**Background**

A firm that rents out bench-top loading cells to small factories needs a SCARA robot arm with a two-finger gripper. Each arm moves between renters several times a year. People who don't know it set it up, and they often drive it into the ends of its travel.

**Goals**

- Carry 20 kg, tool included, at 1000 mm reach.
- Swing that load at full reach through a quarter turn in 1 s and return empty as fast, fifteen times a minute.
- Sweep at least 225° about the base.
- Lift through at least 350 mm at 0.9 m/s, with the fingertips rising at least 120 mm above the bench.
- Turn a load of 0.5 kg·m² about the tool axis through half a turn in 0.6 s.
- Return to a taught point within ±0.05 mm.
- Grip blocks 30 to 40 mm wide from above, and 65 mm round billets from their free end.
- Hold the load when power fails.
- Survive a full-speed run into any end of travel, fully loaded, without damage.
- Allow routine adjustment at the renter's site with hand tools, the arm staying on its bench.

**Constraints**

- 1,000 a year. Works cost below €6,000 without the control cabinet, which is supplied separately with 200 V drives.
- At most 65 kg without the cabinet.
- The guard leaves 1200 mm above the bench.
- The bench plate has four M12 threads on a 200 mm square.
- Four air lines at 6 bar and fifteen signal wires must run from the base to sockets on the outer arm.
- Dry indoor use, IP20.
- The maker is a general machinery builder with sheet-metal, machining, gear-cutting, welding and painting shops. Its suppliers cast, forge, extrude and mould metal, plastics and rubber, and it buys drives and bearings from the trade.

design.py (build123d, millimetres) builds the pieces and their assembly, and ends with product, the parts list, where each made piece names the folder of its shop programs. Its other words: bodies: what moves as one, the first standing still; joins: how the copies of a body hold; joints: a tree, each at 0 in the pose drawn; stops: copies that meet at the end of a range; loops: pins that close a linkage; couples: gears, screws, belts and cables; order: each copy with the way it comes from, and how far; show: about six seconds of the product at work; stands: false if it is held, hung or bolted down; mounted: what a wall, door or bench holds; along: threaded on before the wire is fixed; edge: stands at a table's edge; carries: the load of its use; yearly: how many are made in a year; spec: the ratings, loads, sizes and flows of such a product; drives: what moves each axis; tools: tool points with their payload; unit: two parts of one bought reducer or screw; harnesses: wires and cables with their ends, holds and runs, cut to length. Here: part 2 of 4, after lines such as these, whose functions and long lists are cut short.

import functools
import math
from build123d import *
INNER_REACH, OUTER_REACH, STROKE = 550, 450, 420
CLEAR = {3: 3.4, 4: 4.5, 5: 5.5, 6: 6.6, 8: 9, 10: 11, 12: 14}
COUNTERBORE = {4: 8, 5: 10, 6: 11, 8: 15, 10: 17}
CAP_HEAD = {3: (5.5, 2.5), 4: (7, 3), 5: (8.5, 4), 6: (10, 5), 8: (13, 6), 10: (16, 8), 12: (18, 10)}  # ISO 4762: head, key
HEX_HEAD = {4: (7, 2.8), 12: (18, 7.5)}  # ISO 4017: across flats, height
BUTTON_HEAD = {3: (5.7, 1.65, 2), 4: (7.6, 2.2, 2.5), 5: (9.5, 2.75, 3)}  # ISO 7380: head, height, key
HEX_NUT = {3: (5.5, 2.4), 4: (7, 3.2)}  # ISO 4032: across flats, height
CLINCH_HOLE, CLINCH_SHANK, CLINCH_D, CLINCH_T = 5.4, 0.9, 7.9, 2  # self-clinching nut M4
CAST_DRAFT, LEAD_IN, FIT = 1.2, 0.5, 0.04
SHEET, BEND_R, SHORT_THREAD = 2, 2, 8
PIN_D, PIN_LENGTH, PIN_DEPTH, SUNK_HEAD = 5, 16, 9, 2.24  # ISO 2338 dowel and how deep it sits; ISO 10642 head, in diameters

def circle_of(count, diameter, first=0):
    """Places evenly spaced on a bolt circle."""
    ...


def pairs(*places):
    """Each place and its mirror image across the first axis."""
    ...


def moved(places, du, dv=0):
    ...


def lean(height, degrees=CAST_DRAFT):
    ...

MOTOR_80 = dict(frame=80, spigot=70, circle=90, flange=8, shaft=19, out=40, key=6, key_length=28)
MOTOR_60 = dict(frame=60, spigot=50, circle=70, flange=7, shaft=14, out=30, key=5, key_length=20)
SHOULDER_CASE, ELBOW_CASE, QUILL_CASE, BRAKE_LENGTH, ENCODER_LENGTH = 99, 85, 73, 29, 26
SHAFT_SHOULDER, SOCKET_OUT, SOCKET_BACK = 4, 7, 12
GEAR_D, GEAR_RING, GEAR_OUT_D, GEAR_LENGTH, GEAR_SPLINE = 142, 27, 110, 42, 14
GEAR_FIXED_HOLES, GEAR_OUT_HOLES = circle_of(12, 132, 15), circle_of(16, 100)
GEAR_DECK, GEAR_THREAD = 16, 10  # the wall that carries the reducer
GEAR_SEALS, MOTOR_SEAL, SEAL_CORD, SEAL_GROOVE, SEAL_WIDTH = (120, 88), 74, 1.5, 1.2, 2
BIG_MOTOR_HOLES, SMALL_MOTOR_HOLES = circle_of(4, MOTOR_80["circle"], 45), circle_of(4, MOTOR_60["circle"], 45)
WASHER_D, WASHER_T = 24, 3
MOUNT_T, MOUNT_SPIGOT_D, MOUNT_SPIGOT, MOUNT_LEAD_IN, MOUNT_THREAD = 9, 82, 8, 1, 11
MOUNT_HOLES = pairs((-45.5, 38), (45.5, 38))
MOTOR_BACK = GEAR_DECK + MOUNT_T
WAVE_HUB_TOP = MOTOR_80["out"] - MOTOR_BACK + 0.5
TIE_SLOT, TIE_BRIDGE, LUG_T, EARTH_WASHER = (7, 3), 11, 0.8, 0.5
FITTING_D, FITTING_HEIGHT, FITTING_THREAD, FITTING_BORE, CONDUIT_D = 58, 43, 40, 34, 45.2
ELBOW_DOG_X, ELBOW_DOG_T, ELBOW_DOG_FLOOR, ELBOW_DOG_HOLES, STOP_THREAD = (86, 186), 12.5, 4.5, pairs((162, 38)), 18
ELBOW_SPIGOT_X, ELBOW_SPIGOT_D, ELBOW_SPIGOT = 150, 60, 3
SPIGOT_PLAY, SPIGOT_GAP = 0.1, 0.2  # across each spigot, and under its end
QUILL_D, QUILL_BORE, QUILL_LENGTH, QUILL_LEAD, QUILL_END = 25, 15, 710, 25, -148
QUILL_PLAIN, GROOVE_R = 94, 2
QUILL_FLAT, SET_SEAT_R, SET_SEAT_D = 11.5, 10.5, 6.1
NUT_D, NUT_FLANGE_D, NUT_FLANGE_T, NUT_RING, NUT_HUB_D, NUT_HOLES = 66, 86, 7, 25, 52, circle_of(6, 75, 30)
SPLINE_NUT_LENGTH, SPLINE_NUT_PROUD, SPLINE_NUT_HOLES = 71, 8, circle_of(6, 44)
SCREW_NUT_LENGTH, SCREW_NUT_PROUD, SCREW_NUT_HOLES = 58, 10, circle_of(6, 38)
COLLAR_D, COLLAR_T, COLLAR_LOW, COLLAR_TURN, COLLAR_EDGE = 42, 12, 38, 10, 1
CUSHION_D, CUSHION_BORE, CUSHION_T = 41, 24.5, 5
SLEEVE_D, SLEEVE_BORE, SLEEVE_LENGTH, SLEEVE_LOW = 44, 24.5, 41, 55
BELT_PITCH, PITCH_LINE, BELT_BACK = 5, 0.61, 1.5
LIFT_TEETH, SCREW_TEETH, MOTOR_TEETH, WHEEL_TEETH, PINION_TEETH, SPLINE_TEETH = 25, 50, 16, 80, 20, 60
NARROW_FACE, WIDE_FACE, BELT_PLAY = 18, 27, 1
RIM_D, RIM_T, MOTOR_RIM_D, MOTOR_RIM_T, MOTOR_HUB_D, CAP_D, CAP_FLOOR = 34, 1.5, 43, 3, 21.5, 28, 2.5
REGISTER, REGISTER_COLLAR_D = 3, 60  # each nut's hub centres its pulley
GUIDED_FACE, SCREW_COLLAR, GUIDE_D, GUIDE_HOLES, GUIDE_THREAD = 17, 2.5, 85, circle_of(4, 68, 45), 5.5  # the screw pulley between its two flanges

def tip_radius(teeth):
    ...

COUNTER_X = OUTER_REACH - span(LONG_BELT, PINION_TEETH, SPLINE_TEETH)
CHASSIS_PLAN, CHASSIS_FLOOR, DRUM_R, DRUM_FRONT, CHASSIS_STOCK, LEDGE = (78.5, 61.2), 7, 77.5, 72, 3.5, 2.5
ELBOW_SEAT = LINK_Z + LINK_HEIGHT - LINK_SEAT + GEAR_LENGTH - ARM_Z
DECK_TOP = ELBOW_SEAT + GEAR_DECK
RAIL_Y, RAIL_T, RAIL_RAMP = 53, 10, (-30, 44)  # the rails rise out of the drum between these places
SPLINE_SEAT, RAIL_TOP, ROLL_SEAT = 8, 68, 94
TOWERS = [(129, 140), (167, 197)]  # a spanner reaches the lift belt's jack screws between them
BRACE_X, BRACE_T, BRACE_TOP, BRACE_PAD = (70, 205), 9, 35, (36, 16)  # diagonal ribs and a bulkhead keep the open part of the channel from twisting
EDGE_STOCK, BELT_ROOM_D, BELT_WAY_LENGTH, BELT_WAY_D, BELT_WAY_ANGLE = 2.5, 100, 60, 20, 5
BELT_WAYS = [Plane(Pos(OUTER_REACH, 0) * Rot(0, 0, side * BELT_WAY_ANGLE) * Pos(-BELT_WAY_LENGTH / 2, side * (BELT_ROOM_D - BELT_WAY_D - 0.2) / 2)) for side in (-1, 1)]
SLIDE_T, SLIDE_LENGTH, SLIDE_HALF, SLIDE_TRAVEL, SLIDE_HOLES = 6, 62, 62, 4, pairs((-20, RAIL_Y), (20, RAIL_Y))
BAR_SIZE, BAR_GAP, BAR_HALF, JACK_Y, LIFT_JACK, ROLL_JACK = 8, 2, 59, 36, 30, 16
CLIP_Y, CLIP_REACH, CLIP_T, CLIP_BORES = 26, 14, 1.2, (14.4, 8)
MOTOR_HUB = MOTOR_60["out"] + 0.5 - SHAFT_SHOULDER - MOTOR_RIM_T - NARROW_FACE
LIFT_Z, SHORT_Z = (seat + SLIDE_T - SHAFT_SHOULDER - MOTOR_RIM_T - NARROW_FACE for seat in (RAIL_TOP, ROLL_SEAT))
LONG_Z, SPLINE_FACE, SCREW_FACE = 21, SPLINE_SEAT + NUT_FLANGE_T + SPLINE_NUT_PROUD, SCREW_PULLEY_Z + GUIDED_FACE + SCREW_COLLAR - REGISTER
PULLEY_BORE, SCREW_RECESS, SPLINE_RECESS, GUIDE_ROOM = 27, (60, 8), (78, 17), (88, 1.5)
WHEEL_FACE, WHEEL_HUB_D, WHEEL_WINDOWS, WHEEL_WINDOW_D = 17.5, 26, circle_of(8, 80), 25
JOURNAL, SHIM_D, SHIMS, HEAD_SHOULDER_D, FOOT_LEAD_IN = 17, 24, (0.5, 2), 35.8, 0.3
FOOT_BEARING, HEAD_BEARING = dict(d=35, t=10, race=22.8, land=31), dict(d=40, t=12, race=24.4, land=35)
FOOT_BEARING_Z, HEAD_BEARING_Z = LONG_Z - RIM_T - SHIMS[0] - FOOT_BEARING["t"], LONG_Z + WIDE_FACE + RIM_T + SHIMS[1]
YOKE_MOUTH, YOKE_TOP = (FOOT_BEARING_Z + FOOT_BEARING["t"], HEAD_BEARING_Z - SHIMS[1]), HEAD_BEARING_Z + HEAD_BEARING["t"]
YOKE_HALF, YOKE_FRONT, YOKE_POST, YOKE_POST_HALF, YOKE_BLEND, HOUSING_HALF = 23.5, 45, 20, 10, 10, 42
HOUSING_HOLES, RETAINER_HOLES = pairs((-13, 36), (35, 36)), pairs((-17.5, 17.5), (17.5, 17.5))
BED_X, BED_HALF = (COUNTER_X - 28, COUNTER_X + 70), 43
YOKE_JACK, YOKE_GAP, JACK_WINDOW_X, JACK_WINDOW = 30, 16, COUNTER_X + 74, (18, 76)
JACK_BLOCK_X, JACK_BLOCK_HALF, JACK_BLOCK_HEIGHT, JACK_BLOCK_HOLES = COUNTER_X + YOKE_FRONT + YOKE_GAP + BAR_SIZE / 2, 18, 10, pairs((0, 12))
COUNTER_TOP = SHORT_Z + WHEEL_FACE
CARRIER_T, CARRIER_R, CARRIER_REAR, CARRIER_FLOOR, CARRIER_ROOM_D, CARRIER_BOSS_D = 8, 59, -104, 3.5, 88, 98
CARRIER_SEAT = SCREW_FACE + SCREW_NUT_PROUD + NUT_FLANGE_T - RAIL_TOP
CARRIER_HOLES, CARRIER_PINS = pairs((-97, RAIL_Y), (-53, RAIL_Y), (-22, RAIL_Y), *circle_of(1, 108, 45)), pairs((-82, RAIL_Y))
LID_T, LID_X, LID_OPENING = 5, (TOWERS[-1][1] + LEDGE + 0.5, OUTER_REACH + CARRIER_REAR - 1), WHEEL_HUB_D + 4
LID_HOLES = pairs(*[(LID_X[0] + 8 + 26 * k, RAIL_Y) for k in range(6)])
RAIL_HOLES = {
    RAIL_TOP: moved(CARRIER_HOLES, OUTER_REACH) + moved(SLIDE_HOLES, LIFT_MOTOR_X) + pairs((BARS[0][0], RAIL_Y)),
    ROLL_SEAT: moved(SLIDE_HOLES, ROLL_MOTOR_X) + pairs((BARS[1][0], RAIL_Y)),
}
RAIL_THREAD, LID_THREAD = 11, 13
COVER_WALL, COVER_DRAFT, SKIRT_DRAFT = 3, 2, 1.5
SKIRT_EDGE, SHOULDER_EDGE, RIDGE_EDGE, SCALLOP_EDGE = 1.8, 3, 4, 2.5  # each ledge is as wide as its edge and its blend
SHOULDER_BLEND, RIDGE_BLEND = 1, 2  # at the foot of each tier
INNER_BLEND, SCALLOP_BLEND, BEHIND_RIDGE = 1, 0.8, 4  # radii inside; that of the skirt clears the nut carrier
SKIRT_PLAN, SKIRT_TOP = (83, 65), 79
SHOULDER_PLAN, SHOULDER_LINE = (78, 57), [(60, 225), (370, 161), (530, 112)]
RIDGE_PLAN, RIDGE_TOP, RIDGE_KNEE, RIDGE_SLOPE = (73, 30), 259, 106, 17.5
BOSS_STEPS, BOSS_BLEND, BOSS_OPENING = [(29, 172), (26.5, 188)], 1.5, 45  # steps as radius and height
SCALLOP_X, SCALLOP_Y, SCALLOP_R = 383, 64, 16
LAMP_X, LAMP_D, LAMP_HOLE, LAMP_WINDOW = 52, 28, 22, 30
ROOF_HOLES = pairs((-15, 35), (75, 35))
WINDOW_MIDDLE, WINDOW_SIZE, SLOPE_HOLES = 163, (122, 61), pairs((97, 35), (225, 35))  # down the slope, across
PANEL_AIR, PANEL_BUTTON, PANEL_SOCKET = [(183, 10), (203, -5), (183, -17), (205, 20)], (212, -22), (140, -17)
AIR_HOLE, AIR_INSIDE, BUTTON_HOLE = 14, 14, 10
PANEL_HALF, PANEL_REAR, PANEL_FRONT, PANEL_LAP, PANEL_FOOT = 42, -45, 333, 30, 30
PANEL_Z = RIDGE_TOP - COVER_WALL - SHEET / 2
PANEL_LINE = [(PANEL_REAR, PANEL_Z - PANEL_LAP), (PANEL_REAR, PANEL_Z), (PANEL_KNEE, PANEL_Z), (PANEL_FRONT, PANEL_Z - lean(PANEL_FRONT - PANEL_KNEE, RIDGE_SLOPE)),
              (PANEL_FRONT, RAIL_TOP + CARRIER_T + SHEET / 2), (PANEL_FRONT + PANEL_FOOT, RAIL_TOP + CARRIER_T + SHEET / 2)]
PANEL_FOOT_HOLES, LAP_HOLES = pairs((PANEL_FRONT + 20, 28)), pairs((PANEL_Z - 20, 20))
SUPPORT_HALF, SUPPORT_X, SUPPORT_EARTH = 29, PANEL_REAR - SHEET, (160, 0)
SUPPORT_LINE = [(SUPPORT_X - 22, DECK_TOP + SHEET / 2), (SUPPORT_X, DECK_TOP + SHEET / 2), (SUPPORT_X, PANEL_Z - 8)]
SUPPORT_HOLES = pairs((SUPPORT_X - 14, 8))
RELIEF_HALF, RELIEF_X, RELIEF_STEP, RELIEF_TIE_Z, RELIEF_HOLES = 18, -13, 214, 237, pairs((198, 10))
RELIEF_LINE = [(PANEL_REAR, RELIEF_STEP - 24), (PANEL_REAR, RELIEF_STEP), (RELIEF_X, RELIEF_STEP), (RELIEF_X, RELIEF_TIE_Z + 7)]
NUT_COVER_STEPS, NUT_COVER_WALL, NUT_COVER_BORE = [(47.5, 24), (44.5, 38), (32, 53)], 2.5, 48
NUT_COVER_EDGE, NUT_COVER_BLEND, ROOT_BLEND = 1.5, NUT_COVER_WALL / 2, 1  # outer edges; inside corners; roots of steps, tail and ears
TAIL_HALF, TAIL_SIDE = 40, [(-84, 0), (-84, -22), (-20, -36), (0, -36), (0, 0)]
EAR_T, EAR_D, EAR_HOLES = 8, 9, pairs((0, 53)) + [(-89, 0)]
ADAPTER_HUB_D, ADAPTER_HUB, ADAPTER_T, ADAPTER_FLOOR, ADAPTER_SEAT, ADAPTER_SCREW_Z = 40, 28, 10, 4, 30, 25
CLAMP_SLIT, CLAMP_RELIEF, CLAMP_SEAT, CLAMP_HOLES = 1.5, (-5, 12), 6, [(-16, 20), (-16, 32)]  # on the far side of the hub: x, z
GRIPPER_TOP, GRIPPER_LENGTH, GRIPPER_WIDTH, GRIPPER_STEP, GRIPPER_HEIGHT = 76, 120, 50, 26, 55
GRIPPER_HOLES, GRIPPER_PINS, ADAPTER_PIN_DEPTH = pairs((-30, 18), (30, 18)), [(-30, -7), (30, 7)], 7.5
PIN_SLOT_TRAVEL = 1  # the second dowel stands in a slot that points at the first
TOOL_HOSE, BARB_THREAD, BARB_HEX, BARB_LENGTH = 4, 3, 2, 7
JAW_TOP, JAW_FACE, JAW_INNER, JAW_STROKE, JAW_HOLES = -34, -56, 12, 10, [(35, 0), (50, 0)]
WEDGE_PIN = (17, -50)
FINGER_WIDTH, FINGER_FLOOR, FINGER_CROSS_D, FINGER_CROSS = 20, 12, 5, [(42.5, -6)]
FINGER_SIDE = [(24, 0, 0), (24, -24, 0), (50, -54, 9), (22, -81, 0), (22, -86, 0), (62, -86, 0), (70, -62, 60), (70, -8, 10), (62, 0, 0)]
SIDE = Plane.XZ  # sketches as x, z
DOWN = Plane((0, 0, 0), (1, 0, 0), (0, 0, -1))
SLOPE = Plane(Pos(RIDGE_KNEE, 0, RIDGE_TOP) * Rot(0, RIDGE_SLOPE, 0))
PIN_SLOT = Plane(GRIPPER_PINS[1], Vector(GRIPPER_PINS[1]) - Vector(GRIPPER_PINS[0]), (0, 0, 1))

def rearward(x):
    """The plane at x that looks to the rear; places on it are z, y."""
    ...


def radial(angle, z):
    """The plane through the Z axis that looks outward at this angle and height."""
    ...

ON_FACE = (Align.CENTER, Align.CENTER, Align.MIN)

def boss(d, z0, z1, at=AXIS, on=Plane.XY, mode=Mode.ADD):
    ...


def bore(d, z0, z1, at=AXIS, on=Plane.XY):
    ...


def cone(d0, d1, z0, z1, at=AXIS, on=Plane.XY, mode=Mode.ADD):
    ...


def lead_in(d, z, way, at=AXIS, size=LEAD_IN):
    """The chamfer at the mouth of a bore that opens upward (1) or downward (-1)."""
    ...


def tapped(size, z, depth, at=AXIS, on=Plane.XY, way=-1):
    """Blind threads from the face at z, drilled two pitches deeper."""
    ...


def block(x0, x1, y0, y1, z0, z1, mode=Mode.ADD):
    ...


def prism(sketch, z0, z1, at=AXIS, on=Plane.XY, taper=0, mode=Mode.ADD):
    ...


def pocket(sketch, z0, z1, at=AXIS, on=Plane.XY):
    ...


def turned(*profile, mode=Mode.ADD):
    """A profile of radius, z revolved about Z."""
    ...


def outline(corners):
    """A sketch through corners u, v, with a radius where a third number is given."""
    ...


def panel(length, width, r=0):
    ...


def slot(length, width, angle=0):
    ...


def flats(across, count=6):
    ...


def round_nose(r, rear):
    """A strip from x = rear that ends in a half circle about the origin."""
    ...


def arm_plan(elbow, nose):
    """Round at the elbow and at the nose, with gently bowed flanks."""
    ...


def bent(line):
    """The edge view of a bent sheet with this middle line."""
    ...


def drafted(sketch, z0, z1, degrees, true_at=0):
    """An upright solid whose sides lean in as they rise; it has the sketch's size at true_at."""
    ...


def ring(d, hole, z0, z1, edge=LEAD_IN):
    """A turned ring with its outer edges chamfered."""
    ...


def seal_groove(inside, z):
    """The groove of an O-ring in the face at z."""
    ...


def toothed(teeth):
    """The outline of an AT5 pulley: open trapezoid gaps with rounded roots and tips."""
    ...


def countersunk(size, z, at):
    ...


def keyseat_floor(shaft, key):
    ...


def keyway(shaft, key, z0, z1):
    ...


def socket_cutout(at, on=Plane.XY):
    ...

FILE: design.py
# ---- Outer link
def rail_line():
    """The top of the cast rails from the side: a ramp from the drum, one long seat, and the towers of the roll motor."""
    low, roll, end = RAIL_TOP + CHASSIS_STOCK, ROLL_SEAT + CHASSIS_STOCK, OUTER_REACH + CHASSIS_PLAN[1]
    steps = [step for x0, x1 in TOWERS for step in ((x0, low, -1), (x0, roll, -1), (x1, roll, 1), (x1, low, 1))]
    ramp = [(RAIL_RAMP[0], 0), (RAIL_RAMP[0], DECK_TOP), (RAIL_RAMP[1], low)]
    return outline(ramp + [(x + way * lean(ROLL_SEAT - z), z) for x, z, way in steps] + [(end, low), (end, 0)])


def chassis_casting():
    """Floor, elbow drum, braces and the U of the rails; stock lies on the underside, round the floor and on every seat."""
    nose, stock, (rear, front) = Pos(OUTER_REACH, 0), CHASSIS_STOCK, BRACE_X
    run, rise = (front - rear) / 2, RAIL_Y - RAIL_T / 2
    diagonal, slant = math.hypot(run, rise), math.degrees(math.atan2(rise, run))
    with BuildPart() as chassis:
        add(nose * drafted(round_nose(RAIL_Y + RAIL_T / 2, RAIL_RAMP[0] - OUTER_REACH), 0, ROLL_SEAT + stock, CAST_DRAFT, ROLL_SEAT))
        add(nose * drafted(round_nose(RAIL_Y - RAIL_T / 2, -DRUM_R - OUTER_REACH), 0, ROLL_SEAT + stock, -CAST_DRAFT, ROLL_SEAT), mode=Mode.SUBTRACT)
        prism(rail_line(), -DRUM_R, DRUM_R, on=SIDE, mode=Mode.INTERSECT)
        add(drafted(arm_plan(*(r + EDGE_STOCK for r in CHASSIS_PLAN)), -stock, CHASSIS_FLOOR, CAST_DRAFT))
        add(Pos(DRUM_FRONT / 2, 0) * drafted(panel(DRUM_FRONT, 2 * RAIL_Y), 0, DECK_TOP + stock, CAST_DRAFT))
        floor = chassis.faces().filter_by(Plane.XY).filter_by_position(Axis.Z, CHASSIS_FLOOR - 0.1, CHASSIS_FLOOR + 0.1).sort_by(lambda face: face.bounding_box().size.Y)
        fillet([e for e in floor[-1].inner_wires()[0].edges() if e.center().X > DRUM_FRONT] + floor[0].edges(), 2)
        cone(2 * DRUM_R, 2 * (DRUM_R - lean(DECK_TOP + stock)), 0, DECK_TOP + stock)
        for end, side in pairs((-1, 1), (1, 1)):
            add(Pos(rear + run + end * run / 2, side * rise / 2) * Rot(0, 0, -end * side * slant) * drafted(panel(diagonal, BRACE_T), 0, BRACE_TOP, CAST_DRAFT, BRACE_TOP))
        add(Pos(front, 0) * drafted(panel(BRACE_T, 2 * RAIL_Y), 0, BRACE_TOP, CAST_DRAFT, BRACE_TOP))
        for x, y in pairs((rear + run, rise)):  # fills the sharp gaps where the diagonals meet a rail
            add(Pos(x, y) * drafted(panel(*BRACE_PAD), 0, BRACE_TOP, CAST_DRAFT, BRACE_TOP))
        for x, y in ELBOW_DOG_HOLES:
            add(Pos(x, y) * drafted(panel(28, 30, 4), 0, STOP_THREAD + 8, CAST_DRAFT))
        add(Pos((front + BED_X[1]) / 2, 0) * drafted(panel(BED_X[1] - front, 2 * RAIL_Y), 0, SPLINE_SEAT + stock, 10, SPLINE_SEAT))
        cone(BELT_ROOM_D, BELT_ROOM_D - 2 * lean(SPLINE_SEAT + stock, 10), 0, SPLINE_SEAT + stock, [(OUTER_REACH, 0)])
    return chassis.part


def yoke_bed():
    """The milled seat of the countershaft's yoke and its jack block."""
    return outline([(x, y, 11) for x, y in ((BED_X[0], -BED_HALF), (BED_X[1] + 12, -BED_HALF), (BED_X[1] + 12, BED_HALF), (BED_X[0], BED_HALF))])


def make_chassis():
    nose, top, between = [(OUTER_REACH, 0)], ROLL_SEAT + CHASSIS_STOCK, RAIL_Y - RAIL_T / 2 - LEDGE
    rear, front = -2 * DRUM_R, OUTER_REACH + DRUM_R
    with BuildPart() as chassis:
        add(chassis_casting())
        prism(arm_plan(*CHASSIS_PLAN), 0, top, mode=Mode.INTERSECT)
        for x0, x1, z in ((rear, front, ROLL_SEAT), (rear, TOWERS[0][0] - LEDGE, RAIL_TOP), (TOWERS[-1][1] + LEDGE, front, RAIL_TOP)):
            block(x0, x1, -DRUM_R, DRUM_R, z, top, Mode.SUBTRACT)
        block(rear, DRUM_R, -between, between, DECK_TOP, top, Mode.SUBTRACT)
        pocket(yoke_bed(), SPLINE_SEAT, top)
        bore(BELT_ROOM_D, SPLINE_SEAT, top, nose)
        for way in BELT_WAYS:  # the rails are relieved where the long belt leaves its pulley
            pocket(slot(BELT_WAY_LENGTH + BELT_WAY_D, BELT_WAY_D), SPLINE_SEAT, top, on=way)
        bore(GEAR_D, 0, ELBOW_SEAT)
        lead_in(GEAR_D, 0, -1)
        bore(MOUNT_SPIGOT_D, ELBOW_SEAT, DECK_TOP)
        lead_in(MOUNT_SPIGOT_D, DECK_TOP, 1, size=MOUNT_LEAD_IN)
        tapped(5, ELBOW_SEAT, GEAR_THREAD, GEAR_FIXED_HOLES, way=1)
        tapped(5, DECK_TOP, MOUNT_THREAD, MOUNT_HOLES)
        tapped(4, DECK_TOP, SHORT_THREAD, SUPPORT_HOLES)
        tapped(8, 0, STOP_THREAD, ELBOW_DOG_HOLES, way=1)
        bore(ELBOW_SPIGOT_D, 0, ELBOW_SPIGOT + SPIGOT_GAP, [(ELBOW_SPIGOT_X, 0)])
        bore(NUT_D, 0, SPLINE_SEAT, nose)
        lead_in(NUT_D, SPLINE_SEAT, 1, nose)
        bore(5, 0, SPLINE_SEAT, moved(NUT_HOLES, OUTER_REACH))
        tapped(3, 0, SHORT_THREAD, moved(EAR_HOLES, OUTER_REACH), way=1)
        for z, holes in RAIL_HOLES.items():
            tapped(4, z, RAIL_THREAD, holes)
        tapped(5, RAIL_TOP, LID_THREAD, LID_HOLES)
        bore(PIN_D, RAIL_TOP - PIN_DEPTH, RAIL_TOP, moved(CARRIER_PINS, OUTER_REACH))
        pocket(slot(CLEAR[5] + SLIDE_TRAVEL, CLEAR[5]), 0, SPLINE_SEAT, moved(HOUSING_HOLES, COUNTER_X))
        bore(4, 0, SPLINE_SEAT, moved(JACK_BLOCK_HOLES, JACK_BLOCK_X))
    return chassis.part


COVER_SEATS = pairs((SCALLOP_X, RAIL_Y))


def make_nut_carrier():
    """The screw nut's ring goes into the H7 bore from below."""
    top = CARRIER_SEAT + CARRIER_T
    with BuildPart() as carrier:
        prism(round_nose(CARRIER_R, CARRIER_REAR), 0, CARRIER_T)
        boss(CARRIER_BOSS_D, 0, top)
        bore(CARRIER_ROOM_D, 0, CARRIER_SEAT)
        bore(NUT_D, 0, top)
        lead_in(NUT_D, CARRIER_SEAT, -1)
        bore(5, CARRIER_SEAT, top, NUT_HOLES)
        bore(PIN_D + FIT / 2, 0, CARRIER_T, CARRIER_PINS)
        bore(CLEAR[4], 0, CARRIER_T, CARRIER_HOLES)
        bore(COUNTERBORE[4], CARRIER_FLOOR, CARRIER_T, CARRIER_HOLES)
        bore(4, 0, CARRIER_T, moved(COVER_SEATS + PANEL_FOOT_HOLES, -OUTER_REACH))
    return carrier.part


def make_deck_plate():
    rear, front = LID_X
    with BuildPart() as plate:
        prism(panel(front - rear, 2 * SLIDE_HALF - 2, 3), 0, LID_T, [((rear + front) / 2, 0)])
        pocket(slot(LID_OPENING + SLIDE_TRAVEL, LID_OPENING), 0, LID_T, [(COUNTER_X, 0)])
        pocket(panel(*JACK_WINDOW, 6), 0, LID_T, [(JACK_WINDOW_X, 0)])
        countersunk(5, LID_T, LID_HOLES)
    return plate.part


def make_motor_plate():
    with BuildPart() as plate:
        prism(panel(SLIDE_LENGTH, 2 * SLIDE_HALF, 3), 0, SLIDE_T)
        bore(MOTOR_60["spigot"], 0, SLIDE_T)
        lead_in(MOTOR_60["spigot"], SLIDE_T, 1)
        bore(5, 0, SLIDE_T, SMALL_MOTOR_HOLES)
        pocket(slot(CLEAR[4] + SLIDE_TRAVEL, CLEAR[4]), 0, SLIDE_T, SLIDE_HOLES)
    return plate.part


def make_tension_bar():
    with BuildPart() as bar:
        Box(BAR_SIZE, 2 * BAR_HALF, BAR_SIZE, align=ON_FACE)
        bore(CLEAR[4], 0, BAR_SIZE, pairs((0, RAIL_Y)))
        bore(4, 0, BAR_SIZE, pairs((0, CLIP_Y)))
        bore(4, -BAR_SIZE, BAR_SIZE, pairs((0, JACK_Y)), radial(0, BAR_SIZE / 2))
    return bar.part


def make_jack_block():
    with BuildPart() as bar:
        Box(BAR_SIZE, 2 * JACK_BLOCK_HALF, JACK_BLOCK_HEIGHT, align=ON_FACE)
        bore(CLEAR[4], 0, JACK_BLOCK_HEIGHT, JACK_BLOCK_HOLES)
        bore(4, -BAR_SIZE, BAR_SIZE, on=radial(0, JACK_BLOCK_HEIGHT / 2))
    return bar.part


def yoke_plan(half, r):
    return outline([(-YOKE_HALF, -half, r), (YOKE_FRONT, -half, 3), (YOKE_FRONT, half, 3), (-YOKE_HALF, half, r)])


HOUSING_FOOT, HOUSING_HEAD = (HOUSING_HALF, 10), (YOKE_HALF, 6)  # half width, rear corners


def make_countershaft_housing():
    """A yoke; its post stands inside the loop of the long belt, and its head inside that of the lift belt."""
    low, high = YOKE_MOUTH
    with BuildPart() as housing:
        prism(yoke_plan(*HOUSING_HEAD), low, YOKE_TOP)
        block(-YOKE_HALF, YOKE_POST, -YOKE_HALF, YOKE_HALF, low, high, Mode.SUBTRACT)
        pocket(panel(2 * YOKE_HALF, high - low, YOKE_BLEND), 0, YOKE_FRONT, [(side * (YOKE_POST_HALF + YOKE_HALF), (low + high) / 2) for side in (-1, 1)], Plane.YZ)
        prism(yoke_plan(*HOUSING_FOOT), SPLINE_SEAT, low)
        bore(FOOT_BEARING["d"], SPLINE_SEAT, YOKE_TOP)
        bore(HEAD_BEARING["d"], HEAD_BEARING_Z, YOKE_TOP)
        lead_in(HEAD_BEARING["d"], YOKE_TOP, 1)
        bore(HEAD_SHOULDER_D, high, YOKE_TOP)
        lead_in(FOOT_BEARING["d"], low, 1, size=FOOT_LEAD_IN)
        tapped(3, YOKE_TOP, SHORT_THREAD, RETAINER_HOLES)
        bore(5, SPLINE_SEAT, low, HOUSING_HOLES)
    return housing.part


def make_bearing_retainer():
    with BuildPart() as retainer:
        prism(panel(2 * YOKE_HALF, 2 * YOKE_HALF, HOUSING_HEAD[1]), 0, SHEET)
        bore(HEAD_BEARING["land"], 0, SHEET)
        bore(CLEAR[3], 0, SHEET, RETAINER_HOLES)
    return retainer.part


COUNTER_KEY_Z, COUNTER_CENTRE, SHAFT_THREAD, JOURNAL_PRESS = (YOKE_TOP + COUNTER_TOP) / 2 + 1, 6.5, 12, 0.012  # the lower journal is m5
COUNTER_END = COUNTER_TOP - 0.5


def make_countershaft():
    key = MOTOR_60["key"]
    with BuildPart() as shaft:
        ring(JOURNAL + JOURNAL_PRESS, 0, FOOT_BEARING_Z, LONG_Z + 1)
        prism(toothed(PINION_TEETH), LONG_Z, LONG_Z + WIDE_FACE)
        ring(JOURNAL, 0, LONG_Z, COUNTER_END)
        pocket(slot(MOTOR_60["key_length"], key), keyseat_floor(JOURNAL, key), JOURNAL, on=radial(0, COUNTER_KEY_Z))
        tapped(5, COUNTER_END, SHAFT_THREAD)
        cone(0, COUNTER_CENTRE, COUNTER_END - lean(COUNTER_CENTRE / 2, 60), COUNTER_END, mode=Mode.SUBTRACT)
    return shaft.part


def small_pulley(teeth):
    """Its hub lies under the roots, so that the hob runs out; both flanges are pieces of their own."""
    with BuildPart() as pulley:
        prism(toothed(teeth), 0, NARROW_FACE)
        boss(MOTOR_HUB_D, -MOTOR_HUB, 0)
        bore(MOTOR_60["shaft"], -MOTOR_HUB, NARROW_FACE)
        lead_in(MOTOR_60["shaft"], NARROW_FACE, 1)
        keyway(MOTOR_60["shaft"], MOTOR_60["key"], -MOTOR_HUB, NARROW_FACE)
    return pulley.part


def make_lift_pulley():
    return small_pulley(LIFT_TEETH)


def make_motor_pulley():
    return small_pulley(MOTOR_TEETH)


def make_motor_flange():
    with BuildPart() as flange:
        boss(MOTOR_RIM_D, 0, MOTOR_RIM_T)
        bore(MOTOR_60["shaft"] + 0.3, 0, MOTOR_RIM_T)
    return flange.part


CAP_LENGTH, CAP_BORE, CAP_PLAY = MOTOR_HUB + CAP_FLOOR, MOTOR_HUB_D + 0.1, 0.2


def make_pulley_cap():
    """The outer flange of a motor's pulley; its floor clamps the pulley to the shaft's shoulder."""
    with BuildPart() as cap:
        boss(MOTOR_RIM_D, -SHEET, -CAP_PLAY)
        boss(CAP_D, -CAP_LENGTH, -CAP_PLAY)
        bore(CAP_BORE, -MOTOR_HUB, 0)
        lead_in(CAP_BORE, -CAP_PLAY, 1)
        bore(CLEAR[5], -CAP_LENGTH, 0)
    return cap.part


WHEEL_HUB = SHORT_Z - YOKE_TOP


def make_countershaft_pulley():
    with BuildPart() as pulley:
        prism(toothed(WHEEL_TEETH), 0, WHEEL_FACE)
        ring(WHEEL_HUB_D, JOURNAL, -WHEEL_HUB, WHEEL_FACE, 1)
        bore(WHEEL_WINDOW_D, 0, WHEEL_FACE, WHEEL_WINDOWS)
        bore(JOURNAL, -WHEEL_HUB, WHEEL_FACE)
        lead_in(JOURNAL, -WHEEL_HUB, -1)
        keyway(JOURNAL, MOTOR_60["key"], -WHEEL_HUB, WHEEL_FACE)
    return pulley.part

def make_screw_pulley():
    top = GUIDED_FACE + SCREW_COLLAR
    with BuildPart() as pulley:
        prism(toothed(SCREW_TEETH), 0, GUIDED_FACE)
        boss(REGISTER_COLLAR_D, GUIDED_FACE, top)
        bore(NUT_HUB_D + FIT / 2, top - REGISTER, top)
        lead_in(NUT_HUB_D + FIT / 2, top, 1)
        bore(PULLEY_BORE, 0, top)
        bore(SCREW_RECESS[0], 0, SCREW_RECESS[1])
        bore(CLEAR[6], 0, top, SCREW_NUT_HOLES)
        tapped(3, 0, GUIDE_THREAD, GUIDE_HOLES, way=1)
        tapped(3, GUIDED_FACE, GUIDE_THREAD, GUIDE_HOLES)
    return pulley.part


def make_screw_pulley_flange():
    with BuildPart() as flange:
        boss(GUIDE_D, 0, RIM_T)
        bore(REGISTER_COLLAR_D + 0.3, 0, RIM_T)
        bore(CLEAR[3], 0, RIM_T, GUIDE_HOLES)
    return flange.part


SPLINE_COLLAR = LONG_Z + REGISTER - SPLINE_FACE


def make_spline_pulley():
    with BuildPart() as pulley:
        prism(toothed(SPLINE_TEETH), 0, WIDE_FACE)
        boss(REGISTER_COLLAR_D, -SPLINE_COLLAR, 0)
        bore(NUT_HUB_D + FIT / 2, -SPLINE_COLLAR, REGISTER - SPLINE_COLLAR)
        lead_in(NUT_HUB_D + FIT / 2, -SPLINE_COLLAR, -1)
        bore(PULLEY_BORE, 0, WIDE_FACE)
        for d, depth in (SPLINE_RECESS, GUIDE_ROOM):
            bore(d, WIDE_FACE - depth, WIDE_FACE)
        bore(CLEAR[5], 0, WIDE_FACE, SPLINE_NUT_HOLES)
    return pulley.part


def make_pulley_flange():
    with BuildPart() as flange:
        boss(RIM_D, 0, RIM_T)
        bore(JOURNAL + 0.3, 0, RIM_T)
    return flange.part


def make_shaft_washer():
    with BuildPart() as washer:
        boss(WASHER_D, 0, WASHER_T)
        bore(CLEAR[5], 0, WASHER_T)
    return washer.part


def make_harness_support():
    with BuildPart() as support:
        prism(bent(SUPPORT_LINE), -SUPPORT_HALF, SUPPORT_HALF, on=SIDE)
        fillet(support.edges().filter_by(Axis.X).group_by(Axis.Z)[-1], 3)
        bore(CLEAR[4], DECK_TOP, DECK_TOP + SHEET, SUPPORT_HOLES)
        bore(CLEAR[4], -SHEET, SHEET, LAP_HOLES + RELIEF_HOLES, rearward(SUPPORT_X))
        bore(CLINCH_HOLE, -SHEET, SHEET, [SUPPORT_EARTH], rearward(SUPPORT_X))
    return support.part


def make_tie_bracket():
    with BuildPart() as bracket:
        prism(bent(RELIEF_LINE), -RELIEF_HALF, RELIEF_HALF, on=SIDE)
        fillet(bracket.edges().filter_by(Axis.X).group_by(Axis.Z)[-1], 6)
        bore(CLINCH_HOLE, -SHEET, SHEET, RELIEF_HOLES, rearward(PANEL_REAR))
        pocket(slot(*TIE_SLOT), -SHEET, SHEET, pairs((RELIEF_TIE_Z, TIE_BRIDGE / 2)), rearward(RELIEF_X))
    return bracket.part


def make_user_panel():
    roof, slope = Plane.XY.offset(PANEL_Z - SHEET / 2), SLOPE.offset(-COVER_WALL - SHEET)
    with BuildPart() as sheet:
        prism(bent(PANEL_LINE), -PANEL_HALF, PANEL_HALF, on=SIDE)
        bore(FITTING_THREAD + 0.5, 0, SHEET, on=roof)
        bore(LAMP_HOLE + 0.5, 0, SHEET, [(LAMP_X, 0)], roof)
        bore(CLINCH_HOLE, 0, SHEET, ROOF_HOLES, roof)
        bore(CLINCH_HOLE, 0, SHEET, SLOPE_HOLES, slope)
        bore(AIR_HOLE + 0.5, 0, SHEET, PANEL_AIR, slope)
        bore(BUTTON_HOLE + 0.5, 0, SHEET, [PANEL_BUTTON], slope)
        socket_cutout(PANEL_SOCKET, slope)
        bore(CLINCH_HOLE, -SHEET, SHEET, LAP_HOLES, rearward(PANEL_REAR))
        bore(CLEAR[4], 0, SKIRT_TOP, PANEL_FOOT_HOLES)
    return sheet.part


def cover_tier(plan, roof, edge, wall):
    """A drafted tier of the cover under a roof line, with its upper edge rounded."""
    with BuildPart() as tier:
        add(drafted(arm_plan(*(r - wall for r in plan)), SKIRT_TOP - 10, RIDGE_TOP + 1, COVER_DRAFT, SKIRT_TOP))
        prism(roof, -SKIRT_PLAN[0], SKIRT_PLAN[0], on=SIDE, mode=Mode.INTERSECT)
        tops = ShapeList(f for f in tier.faces() if f.normal_at().Z > 0.5).edges()
        flanks = ShapeList(f for f in tier.faces() if abs(f.normal_at().Z) < 0.5).edges()
        fillet([e for e in tops if e in flanks], INNER_BLEND if wall else edge)
    return tier.part


@functools.cache
def cover_body(wall=0):
    """The cover as one solid; with a wall, the room inside it."""
    rear, end = -SKIRT_PLAN[0], SHOULDER_LINE[-1][0]
    knee = RIDGE_KNEE - lean(wall, RIDGE_SLOPE / 2)
    ridge = outline([(rear, 0), (end, 0), (end, RIDGE_TOP - wall - lean(end - knee, RIDGE_SLOPE)), (knee, RIDGE_TOP - wall, COVER_WALL + BEND_R + SHEET - wall), (rear, RIDGE_TOP - wall)])
    curve = [(x, z - wall) for x, z in SHOULDER_LINE]
    with BuildSketch() as shoulder:
        with BuildLine():
            Polyline(curve[0], (rear, curve[0][1]), (rear, 0), (end, 0), curve[-1])
            ThreePointArc(*curve[::-1])
        make_face()
        fillet(shoulder.vertices().sort_by_distance((*curve[0], 0))[0], 200 - wall)
    with BuildPart() as upper:
        add(cover_tier(SHOULDER_PLAN, shoulder.sketch, SHOULDER_EDGE, wall))
        cone(2 * (SCALLOP_R + wall), 2 * (SCALLOP_R + wall + lean(RIDGE_TOP, 1)), 0, RIDGE_TOP, pairs((SCALLOP_X, SCALLOP_Y)), mode=Mode.SUBTRACT)
        fillet(upper.edges(Select.NEW).filter_by_position(Axis.Z, SKIRT_TOP, RIDGE_TOP), SCALLOP_BLEND if wall else SCALLOP_EDGE)
        add(cover_tier(RIDGE_PLAN, ridge, RIDGE_EDGE, wall))
        fillet(upper.edges(Select.NEW).filter_by_position(Axis.Z, SKIRT_TOP, RIDGE_TOP), BEHIND_RIDGE if wall else RIDGE_BLEND)
    with BuildPart() as cover:
        add(drafted(arm_plan(*(r - wall for r in SKIRT_PLAN)), 0, SKIRT_TOP - wall, SKIRT_DRAFT))
        fillet(cover.edges().group_by(Axis.Z)[-1], INNER_BLEND if wall else SKIRT_EDGE)
        add(upper.part)
        if not wall:
            fillet(cover.edges(Select.NEW), SHOULDER_BLEND)
        for r, top in BOSS_STEPS:
            cone(2 * (r - wall + lean(top - SKIRT_TOP, COVER_DRAFT)), 2 * (r - wall), SKIRT_TOP, top - wall, [(OUTER_REACH, 0)])
            if wall:
                fillet(cover.edges().filter_by(GeomType.CIRCLE).filter_by_position(Axis.Z, top - wall - 0.1, top - wall + 0.1), INNER_BLEND)
            else:
                fillet(cover.edges(Select.NEW).filter_by(GeomType.LINE, reverse=True), BOSS_BLEND)
    return cover.part


def cover_openings():
    """What the mould leaves open in the roof: user panel, conduit fitting and quill."""
    middle = SLOPE.from_local_coords((WINDOW_MIDDLE, 0))
    window = panel(WINDOW_SIZE[0] * math.cos(math.radians(RIDGE_SLOPE)), WINDOW_SIZE[1], 3)
    with BuildPart() as openings:
        add(Pos(middle) * drafted(window, -30, 30, 1))
        cone(FITTING_D + 3.5, FITTING_D + 3, RIDGE_TOP - 2 * COVER_WALL, RIDGE_TOP + 1)
        cone(BOSS_OPENING + 0.5, BOSS_OPENING, BOSS_STEPS[-1][1] - 2 * COVER_WALL, BOSS_STEPS[-1][1] + 1, [(OUTER_REACH, 0)])
    return openings.part


def make_arm_cover():
    with BuildPart() as cover:
        add(cover_body())
        add(cover_body(COVER_WALL), mode=Mode.SUBTRACT)
        add(cover_openings(), mode=Mode.SUBTRACT)
        bore(LAMP_WINDOW, RIDGE_TOP - COVER_WALL, RIDGE_TOP, [(LAMP_X, 0)])
        bore(CLEAR[4], RIDGE_TOP - COVER_WALL, RIDGE_TOP, ROOF_HOLES)
        bore(CLEAR[4], -COVER_WALL - 1, 1, SLOPE_HOLES, SLOPE)
        bore(CLEAR[4], SKIRT_TOP - COVER_WALL, SKIRT_TOP, COVER_SEATS)
    return cover.part


def nut_cover_body(wall=0):
    """The stepped cup with its tail, hanging from z = 0; with a wall, the room inside it."""
    (rear, _), (_, heel), (knee, low) = TAIL_SIDE[:3]
    with BuildPart() as tail:
        add(DOWN * Pos((rear + wall) / 2, 0) * drafted(panel(-rear - wall, 2 * (TAIL_HALF - wall), 8 - wall), 0, -low - wall, COVER_DRAFT))
        pocket(outline([(rear, heel + wall), (knee, low + wall), (knee, low - 1), (rear, low - 1)]), -TAIL_HALF, TAIL_HALF, on=SIDE)
        if wall:
            fillet(tail.edges().filter_by_position(Axis.Z, low, heel + wall).filter_by(lambda edge: abs(edge.center().X - knee) > 1), NUT_COVER_BLEND)
    with BuildPart() as cup:
        for k, (r, depth) in enumerate(NUT_COVER_STEPS):
            turned((0, 0), (r - wall, 0), (r - wall - lean(depth - wall, 1), wall - depth, NUT_COVER_BLEND if wall else NUT_COVER_EDGE), (0, wall - depth))
            if k:
                fillet(cup.edges(Select.NEW), NUT_COVER_EDGE if wall else ROOT_BLEND)
        add(tail.part)
        if not wall:
            fillet(cup.edges(Select.NEW), ROOT_BLEND)
            for x, y in EAR_HOLES:
                inward = Pos(x, y) * Rot(0, 0, math.degrees(math.atan2(y, x))) * Pos(-EAR_D / 2, 0)
                add(inward * DOWN.location * drafted(slot(2 * EAR_D, EAR_D), 0, EAR_T, COVER_DRAFT))
                fillet(cup.edges(Select.NEW), ROOT_BLEND)
    return cup.part


def make_nut_cover():
    depth = NUT_COVER_STEPS[-1][1]
    with BuildPart() as cover:
        add(nut_cover_body())
        add(nut_cover_body(NUT_COVER_WALL), mode=Mode.SUBTRACT)
        bore(NUT_COVER_BORE, -depth, NUT_COVER_WALL - depth)
        bore(CLEAR[3], -EAR_T, 0, EAR_HOLES)
    return cover.part


# ---- Quill and tool
SET_ANGLES = (0, -90)
SET_SEATS = [radial(COLLAR_TURN + angle, z) for z in (COLLAR_LOW + COLLAR_T / 2, QUILL_LENGTH - COLLAR_T / 2) for angle in SET_ANGLES]


def make_stop_collar():
    with BuildPart() as collar:
        ring(COLLAR_D, QUILL_D, 0, COLLAR_T, COLLAR_EDGE)
        lead_in(QUILL_D, COLLAR_T, 1)
        lead_in(QUILL_D, 0, -1)
        for angle in SET_ANGLES:
            bore(6, 0, COLLAR_D, on=radial(angle, COLLAR_T / 2))
    return collar.part


def make_stop_sleeve():
    """The urethane buffer of the up stroke. It grips the quill; an overrun pushes it onto the lower collar."""
    with BuildPart() as sleeve:
        boss(SLEEVE_D, 0, SLEEVE_LENGTH)
        bore(SLEEVE_BORE, 0, SLEEVE_LENGTH)
    return sleeve.part


def make_stop_cushion():
    with BuildPart() as cushion:
        boss(CUSHION_D, 0, CUSHION_T)
        bore(CUSHION_BORE, 0, CUSHION_T)
    return cushion.part


ADAPTER_TOP = ADAPTER_T + ADAPTER_HUB


def pin_slot():
    return slot(PIN_D + FIT / 2 + PIN_SLOT_TRAVEL, PIN_D + FIT / 2)


def make_tool_adapter():
    """Two screws clamp the slit hub on the quill; the set screw clocks it on the flat."""
    with BuildPart() as adapter:
        prism(panel(GRIPPER_TOP, GRIPPER_WIDTH, 1), 0, ADAPTER_T)
        boss(ADAPTER_HUB_D, 0, ADAPTER_TOP)
        chamfer(adapter.edges().sort_by(Axis.Z)[-1], LEAD_IN)
        bore(QUILL_D, ADAPTER_TOP - ADAPTER_SEAT, ADAPTER_TOP)
        lead_in(QUILL_D, ADAPTER_TOP, 1)
        bore(QUILL_BORE, 0, ADAPTER_TOP)
        bore(8, 0, ADAPTER_HUB_D, on=radial(0, ADAPTER_SCREW_Z))
        (hinge_x, relief_z), r = CLAMP_RELIEF, ADAPTER_HUB_D / 2
        block(-r, hinge_x, -r, r, relief_z, relief_z + CLAMP_SLIT, Mode.SUBTRACT)
        block(-r, 0, -CLAMP_SLIT / 2, CLAMP_SLIT / 2, relief_z, ADAPTER_TOP, Mode.SUBTRACT)
        bore(4, 0, r, CLAMP_HOLES, SIDE)
        bore(CLEAR[4], -r, 0, CLAMP_HOLES, SIDE)
        bore(COUNTERBORE[4], -r, -CLAMP_SEAT, CLAMP_HOLES, SIDE)
        bore(PIN_D + FIT / 2, 0, ADAPTER_PIN_DEPTH, GRIPPER_PINS[:1])
        pocket(pin_slot(), 0, ADAPTER_PIN_DEPTH, on=PIN_SLOT)
        bore(CLEAR[5], 0, ADAPTER_T, GRIPPER_HOLES)
        bore(COUNTERBORE[5], ADAPTER_FLOOR, ADAPTER_T, GRIPPER_HOLES)
    return adapter.part


def make_finger():
    with BuildPart() as finger:
        prism(outline(FINGER_SIDE), -FINGER_WIDTH / 2, FINGER_WIDTH / 2, on=SIDE)
        bore(CLEAR[6], -FINGER_FLOOR, 0, JAW_HOLES)
        bore(FINGER_CROSS_D, -FINGER_WIDTH, FINGER_WIDTH, FINGER_CROSS, SIDE)
        bore(COUNTERBORE[6], min(z for _, z, _ in FINGER_SIDE), -FINGER_FLOOR, JAW_HOLES)
    return finger.part


# ---- Standard parts
def shank(size, length, top=0):
    tip = min(0.12 * size, 0.6)
    turned((0, -length), (size / 2 - tip, -length), (size / 2, tip - length), (size / 2, top), (0, top))


@functools.cache
def cap_screw(size, length):
    head, key = CAP_HEAD[size]
    with BuildPart() as screw:
        shank(size, length)
        turned((0, 0), (head / 2, 0), (head / 2, 0.9 * size), (0.45 * head, size), (0, size))
        pocket(flats(key), 0.45 * size, size)
    return screw.part


@functools.cache
def button_screw(size, length):
    head, height, key = BUTTON_HEAD[size]
    with BuildPart() as screw:
        shank(size, length)
        turned((0, 0), (head / 2, 0), (head / 2, 0.15 * height), (0.42 * head, 0.6 * height, size / 2), (0.22 * head, height), (0, height))
        pocket(flats(key), 0.35 * height, height)
    return screw.part


@functools.cache
def set_screw(size, length):
    with BuildPart() as screw:
        shank(size, length)
        pocket(flats(size / 2), -3, 0)
    return screw.part


def sunk_screw(size, length):
    with BuildPart() as screw:
        shank(size, length)
        cone(size, SUNK_HEAD * size, (1 - SUNK_HEAD) * size / 2, 0)
        pocket(flats(BUTTON_HEAD[size][2]), -0.4 * size, 0)
    return screw.part


def make_dowel():
    with BuildPart() as pin:
        ring(PIN_D, 0, 0, PIN_LENGTH)
    return pin.part


def hex_bolt(size, length):
    across, height = HEX_HEAD[size]
    with BuildPart() as screw:
        prism(flats(across), 0, height)
        cone(across + 3.5 * height, across, 0, height, mode=Mode.INTERSECT)
        shank(size, length)
    return screw.part


def plain_ring(d, hole, height):
    with BuildPart() as washer:
        boss(d, 0, height)
        bore(hole, 0, height)
    return washer.part


def lock_nut(thread, across, height, sides=6):
    with BuildPart() as nut:
        prism(flats(across, sides), -height, 0)
        bore(thread, -height, 0)
    return nut.part


def hex_nut(size):
    across, height = HEX_NUT[size]
    with BuildPart() as nut:
        prism(flats(across), 0, height)
        turned((size / 2, 0), (across / 2, 0), (across / 2 + lean(height / 2, 60), height / 2), (across / 2, height), (size / 2, height), mode=Mode.INTERSECT)
    return nut.part


def make_clinch_nut():
    with BuildPart() as nut:
        boss(CLINCH_D, 0, CLINCH_T)
        boss(CLINCH_HOLE, -CLINCH_SHANK, 0)
        bore(4, -CLINCH_SHANK, CLINCH_T)
    return nut.part


def o_ring(inside):
    with BuildPart() as seal:
        Torus((inside + SEAL_CORD) / 2, SEAL_CORD / 2)
    return seal.part


def parallel_key(motor):
    with BuildPart() as key:
        prism(slot(motor["key_length"], motor["key"]), 0, motor["key"])
    return key.part


def bearing_inner(bearing):
    return plain_ring(bearing["race"], JOURNAL, bearing["t"])


def bearing_outer(bearing):
    with BuildPart() as outer:
        boss(bearing["d"], 0, bearing["t"])
        bore(bearing["race"] + 0.1, 0, bearing["t"])
        for z in (0, bearing["t"] - 0.3):
            bore(bearing["land"], z, z + 0.3)
    return outer.part


def belt(small, large, distance, face):
    """A toothed belt from a small pulley at the origin to a large one along X; its teeth are left off"""
    def loop(extra):
        a, b = tip_radius(small) + extra, tip_radius(large) + extra
        s = (b - a) / distance
        c = math.sqrt(1 - s * s)
        with BuildSketch() as inside:
            with BuildLine():
                ThreePointArc((-a * s, a * c), (-a, 0), (-a * s, -a * c))
                ThreePointArc((distance - b * s, -b * c), (distance + b, 0), (distance - b * s, b * c))
                for side in (-1, 1):
                    Line((-a * s, side * a * c), (distance - b * s, side * b * c))
            make_face()
        return inside.sketch
    with BuildPart() as band:
        prism(loop(BELT_BACK), BELT_PLAY, face - BELT_PLAY)
        pocket(loop(0), 0, face)
    return band.part


# ---- Servo motors: flange face at z = 0, shaft along +Z
def motor_section(motor):
    with BuildSketch() as section:
        RectangleRounded(motor["frame"], motor["frame"], 4)
        for x, y in circle_of(4, motor["circle"], 45):
            with Locations((x + math.copysign(4, x), y + math.copysign(4, y))):
                RectangleRounded(19, 19, 5.5, mode=Mode.SUBTRACT)
    return section.sketch


def motor_socket(motor, side, z):
    """A socket's mouth on the motor's side: the 80 frame's look away from the shaft, the 60 frame's to the rear."""
    at = (0, side * (motor["frame"] / 2 + SOCKET_OUT), z)
    return Plane(at, (1, 0, 0), (0, 0, -1)) if motor is MOTOR_80 else Plane(at, (0, 0, 1), (-1, 0, 0))


def power_socket(motor, length):
    return motor_socket(motor, 1, -length + (2 if motor is MOTOR_80 else SOCKET_BACK))


def encoder_socket(motor, length):
    return motor_socket(motor, -1, -length - SOCKET_BACK)


def motor_case(motor, length):
    socket, mouth = power_socket(motor, length), 14.4 if motor is MOTOR_80 else 18.6  # Mini-Fit 2x3, 2x4
    with BuildPart() as case:
        prism(panel(motor["frame"], motor["frame"], 4), -motor["flange"], 0)
        prism(motor_section(motor), -length, 0)
        ring(motor["spigot"] - FIT, motor["shaft"], -1, 3)
        bore(CLEAR[5], -motor["flange"], 0, circle_of(4, motor["circle"], 45))
        bore(motor["frame"] - 8, 8 - length, -14)
        bore(motor["shaft"] + 3.1, -length, 3)
        prism(panel(mouth + 3.6, 2 * SOCKET_OUT), -14, 0, on=socket)
        pocket(panel(mouth, 10.2), -10, 0, on=socket)
    return case.part


def motor_stator(motor, length):
    with BuildPart() as stator:
        boss(motor["frame"] - 8, 14 - length, -20)
        ring(motor["frame"] - 12, motor["frame"] / 2 + 6, 9 - length, -15, 2)
        bore(motor["frame"] / 2 + 1, -length, 0)
    return stator.part


def key_face(motor):
    return radial(0, motor["out"] - 3 - motor["key_length"] / 2).offset(keyseat_floor(motor["shaft"], motor["key"]))


def motor_rotor(motor, length, brake=0):
    r, out = (motor["shaft"] - FIT / 2) / 2, motor["out"]
    with BuildPart() as rotor:
        turned((0, 0), (r, 0), (r, out - LEAD_IN), (r - LEAD_IN, out), (0, out))
        boss(motor["shaft"] + 3, -length, SHAFT_SHOULDER)
        boss(motor["shaft"] + 8, 8.1 - length, -14.1)
        boss(motor["frame"] / 2, 14 - length, -20)
        boss(9, -length - brake - 12, -length)
        pocket(slot(motor["key_length"], motor["key"]), 0, motor["key"], on=key_face(motor))
        tapped(5, out, SHAFT_THREAD)
    return rotor.part


def motor_encoder(motor, length):
    socket = encoder_socket(motor, length)
    with BuildPart() as encoder:
        boss(motor["frame"] - 6, -length - ENCODER_LENGTH, -length)
        fillet(encoder.edges().sort_by(Axis.Z)[0], 4)
        bore(motor["shaft"] + 6, -length - 14, -length)
        prism(panel(17, 2 * SOCKET_OUT + 10), -10, 0, [(0, 2 * socket.y_dir.Y)], socket)
        pocket(panel(13.5, 7.5), -7, 0, on=socket)  # Micro-Fit 2x4
    return encoder.part


def make_motor_brake():
    with BuildPart() as brake:
        prism(motor_section(MOTOR_60), -QUILL_CASE - BRAKE_LENGTH, -QUILL_CASE)
        bore(MOTOR_60["shaft"] + 6, -QUILL_CASE - 3, -QUILL_CASE)
        bore(9.2, -QUILL_CASE - BRAKE_LENGTH, -QUILL_CASE)
    return brake.part


# ---- Strain wave unit: fixed face at z = 0
HAT_R, HAT_FLANGE, RACE_R, RACE_Z, ROLLER = 41, 4, 57, 16, 4
SPLINE_Z = GEAR_LENGTH - GEAR_SPLINE


def make_flexspline():
    r, top = (GEAR_D - FIT) / 2, GEAR_LENGTH - 1
    with BuildPart() as hat:
        turned((RACE_R, 0), (r - LEAD_IN, 0), (r, LEAD_IN), (r, HAT_FLANGE), (HAT_R, HAT_FLANGE), (HAT_R, top), (HAT_R - 1, top), (HAT_R - 1, HAT_FLANGE - 1), (RACE_R, HAT_FLANGE - 1))
        seal_groove(GEAR_SEALS[0], 0)
        bore(CLEAR[5], 0, HAT_FLANGE, GEAR_FIXED_HOLES)
    return hat.part


def race(r):
    return [(r, RACE_Z - ROLLER), (r + ROLLER, RACE_Z), (r, RACE_Z + ROLLER)]


def make_roller_outer_ring():
    r, inner = (GEAR_D - FIT) / 2, RACE_R + 0.1
    with BuildPart() as outer:
        turned((inner, HAT_FLANGE), *race(inner), (inner, GEAR_RING), (r, GEAR_RING), (r, HAT_FLANGE))
        bore(CLEAR[5], 0, GEAR_RING, GEAR_FIXED_HOLES)
    return outer.part


def make_roller_inner_ring():
    with BuildPart() as inner:
        turned((RACE_R, HAT_FLANGE + 1), *race(RACE_R), (RACE_R, SPLINE_Z), (HAT_R + 2, SPLINE_Z), (HAT_R + 2, HAT_FLANGE + 1))
        tapped(5, SPLINE_Z, SHAFT_THREAD, GEAR_OUT_HOLES)
    return inner.part


def make_circular_spline():
    with BuildPart() as spline:
        ring(GEAR_OUT_D - FIT, 2 * HAT_R + 0.2, SPLINE_Z, GEAR_LENGTH)
        seal_groove(GEAR_SEALS[1], GEAR_LENGTH)
        bore(CLEAR[5], SPLINE_Z, GEAR_LENGTH, GEAR_OUT_HOLES)
    return spline.part


def make_wave_generator():
    # The cam is an ellipse, wider than the stiff throat at the flexspline's brim; it is drawn round
    low, cam, top, r = SHAFT_SHOULDER - MOTOR_BACK, HAT_R - 1.1, GEAR_LENGTH - 2, MOTOR_80["shaft"] / 2
    with BuildPart() as generator:
        turned((r, low), (19, low), (19, SPLINE_Z), (cam, SPLINE_Z), (cam, top), (WASHER_D / 2 + 1, top), (WASHER_D / 2 + 1, WAVE_HUB_TOP), (r, WAVE_HUB_TOP))
        keyway(MOTOR_80["shaft"], MOTOR_80["key"], low, WAVE_HUB_TOP)
    return generator.part


# ---- Ball screw spline
def make_quill():
    r, flat_z = (QUILL_D - FIT) / 2, ADAPTER_SCREW_Z - (ADAPTER_TOP - ADAPTER_SEAT)
    with BuildPart() as groove:
        with BuildLine():
            Helix(QUILL_LEAD, QUILL_LEAD, r + 0.6)
        with BuildSketch(SIDE):
            with Locations((r + 0.6, 0)):
                Circle(GROOVE_R)
        sweep(is_frenet=True)
    with BuildPart() as quill:
        ring(2 * r, QUILL_BORE, 0, QUILL_LENGTH)
        with Locations(*[(0, 0, z) for z in range(QUILL_PLAIN, QUILL_LENGTH, QUILL_LEAD)]):
            add(groove.part, mode=Mode.SUBTRACT)
        bore(3, 0, QUILL_LENGTH, circle_of(4, QUILL_D + 1.4, 55))  # the spline grooves run out at both ends, so that the nut slides on
        pocket(panel(9, QUILL_D), QUILL_FLAT, QUILL_D, on=radial(0, flat_z))
        for seat in SET_SEATS:
            bore(SET_SEAT_D, SET_SEAT_R, QUILL_D, on=seat)
    return quill.part


def make_nut_outer_ring():
    """The flanged ring of a nut's support bearing; the pulley lies toward -Z."""
    with BuildPart() as outer:
        boss(NUT_FLANGE_D, 0, NUT_FLANGE_T)
        ring(NUT_D - FIT, NUT_HUB_D, 0, NUT_RING)
        bore(NUT_HUB_D + 0.1, 0, NUT_RING)
        bore(NUT_HUB_D + 6.1, 5.95, NUT_RING - 5.95)
        bore(CLEAR[5], 0, NUT_FLANGE_T, NUT_HOLES)
    return outer.part


def ball_nut(length, proud, holes, size):
    with BuildPart() as nut:
        ring(NUT_HUB_D, QUILL_D, -proud, NUT_RING)
        ring(NUT_HUB_D + 6, QUILL_D, 6, NUT_RING - 6)
        ring(40, QUILL_D, 0, length - proud)
        bore(QUILL_D + FIT, -proud, length)
        tapped(size, -proud, SHAFT_THREAD, holes, way=1)
    return nut.part


# ---- Gripper
def jaw_guide(play=0):
    """The toothed guide of a base jaw, as y, z."""
    side = [(7.5 + play, JAW_FACE)]
    for z in (-48, -42, -36.5):
        side += [(7.5 + play, z - 2), (11.5 + play, z - 0.6), (11.5 + play, z + 0.6), (7.5 + play, z + 2)]
    side.append((7.5 + play, JAW_TOP + play))
    return outline(side + [(-y, z) for y, z in side[::-1]])


PISTON_D, PISTON_ROOM, PISTON_ROD = 42, (-24, -7), 10
GRIPPER_PORTS, UNDER_PISTON = circle_of(2, 7), [(3, -4), (25, -4), (25, -26), (16, -26), (16, -24), (23, -24), (23, -6), (3, -6)]  # air ways
SENSOR_FACES, SENSOR_HOLES, SENSOR_FLOOR = [radial(angle, 8 - GRIPPER_STEP).offset(GRIPPER_TOP / 2) for angle in (0, 180)], [(0, -6), (-4, 6), (4, 6)], 6


def make_gripper_body():
    half = GRIPPER_LENGTH / 2
    with BuildPart() as body:
        prism(panel(GRIPPER_TOP, GRIPPER_WIDTH, 1.5), -GRIPPER_STEP, 0)
        prism(panel(GRIPPER_LENGTH, GRIPPER_WIDTH, 1.5), -GRIPPER_HEIGHT, -GRIPPER_STEP)
        chamfer(body.edges().group_by(Axis.Z)[0], 1)
        pocket(jaw_guide(0.08), -half, half, on=Plane.YZ)
        bore(PISTON_D + 0.1, *PISTON_ROOM)
        bore(PISTON_ROD + 0.1, JAW_TOP, PISTON_ROOM[0])
        tapped(5, 0, 10, GRIPPER_HOLES)
        bore(3, -BARB_THREAD - 1.5, 0, GRIPPER_PORTS)
        bore(PIN_D, -PIN_DEPTH, 0, GRIPPER_PINS)
        bore(2, PISTON_ROOM[1], 0, GRIPPER_PORTS[1:])
        pocket(outline(UNDER_PISTON), -1, 1, on=SIDE)
        for face in SENSOR_FACES:
            tapped(3, 0, 8, SENSOR_HOLES, face)
        for angle in (0, 180):
            bore(2.5, half - 4, half, pairs((0, 14.5)), radial(angle, JAW_TOP + 1))
            flank = radial(angle + 90, 0).offset(GRIPPER_WIDTH / 2)
            bore(5, -3, 0, pairs((14, 25)), flank)  # air ports
            bore(7, -3, 0, pairs((24, 33)), flank)
            pocket(panel(2 * GRIPPER_HEIGHT, 3), -2.5, 0, pairs((0, 6)), flank)  # sensor slots
            pocket(panel(14, 36, 1), -0.5, 0, pairs((45, 33)), flank)  # recesses for the type plates
    return body.part


def make_gripper_piston():
    x, z = WEDGE_PIN
    with BuildPart() as piston:
        boss(PISTON_D, PISTON_ROOM[0], PISTON_ROOM[1] - JAW_STROKE)
        boss(PISTON_ROD, z, PISTON_ROOM[0])
        block(-x - 3, x + 3, -2.5, 2.5, z - 3, z + 3)
        boss(4, -7, 7, [(-x, z), (x, z)], SIDE)
    return piston.part


def make_base_jaw():
    x, z = WEDGE_PIN
    with BuildPart() as jaw:
        prism(jaw_guide(), JAW_INNER, GRIPPER_LENGTH / 2, on=Plane.YZ)
        block(0, x + JAW_STROKE + 3.5, -2.6, 2.6, JAW_FACE + 2, JAW_TOP, Mode.SUBTRACT)
        pocket(slot(PISTON_ROD + 2 * JAW_STROKE + 1, PISTON_ROD + 1), z - 0.5, JAW_TOP)
        pocket(slot(JAW_STROKE * math.sqrt(2) + 5, 4.1, 45), -12, 12, [(x + JAW_STROKE / 2, z + JAW_STROKE / 2)], SIDE)
        tapped(6, JAW_FACE, 10, JAW_HOLES, way=1)
        end = radial(0, JAW_TOP - 4.5).offset(GRIPPER_LENGTH / 2)  # the switching cam's window and its adjusting screw
        pocket(panel(6, 12, 1), -1.5, 0, on=end)
        boss(4.5, -1.5, -0.3, [(0, 2)], end)
        pocket(flats(2), -1.5, 0, [(0, 2)], end)
    return jaw.part


def make_sensor_bracket():
    with BuildPart() as bracket:
        prism(panel(16, 20, 1), 0, 9)
        bore(CAP_HEAD[3][0] + 0.4, SENSOR_FLOOR, 9, SENSOR_HOLES)
        bore(CLEAR[3], 0, 9, SENSOR_HOLES)
    return bracket.part


# ---- Fittings: each stands on its panel at z = 0
FITTING_SEAT = 16

def make_conduit_fitting():
    with BuildPart() as fitting:
        prism(flats(FITTING_D - 5, 8), 0, FITTING_SEAT)
        prism(flats(FITTING_D - 2, 12), FITTING_SEAT, FITTING_HEIGHT - 8)
        turned((0, FITTING_SEAT), (FITTING_D / 2 - 1.2, FITTING_SEAT), (FITTING_D / 2 - 1.2, FITTING_HEIGHT, 5), (0, FITTING_HEIGHT))
        boss(FITTING_THREAD, -10, 0)
        bore(FITTING_BORE, -10, FITTING_HEIGHT)
        bore(CONDUIT_D, FITTING_SEAT, FITTING_HEIGHT)
    return fitting.part
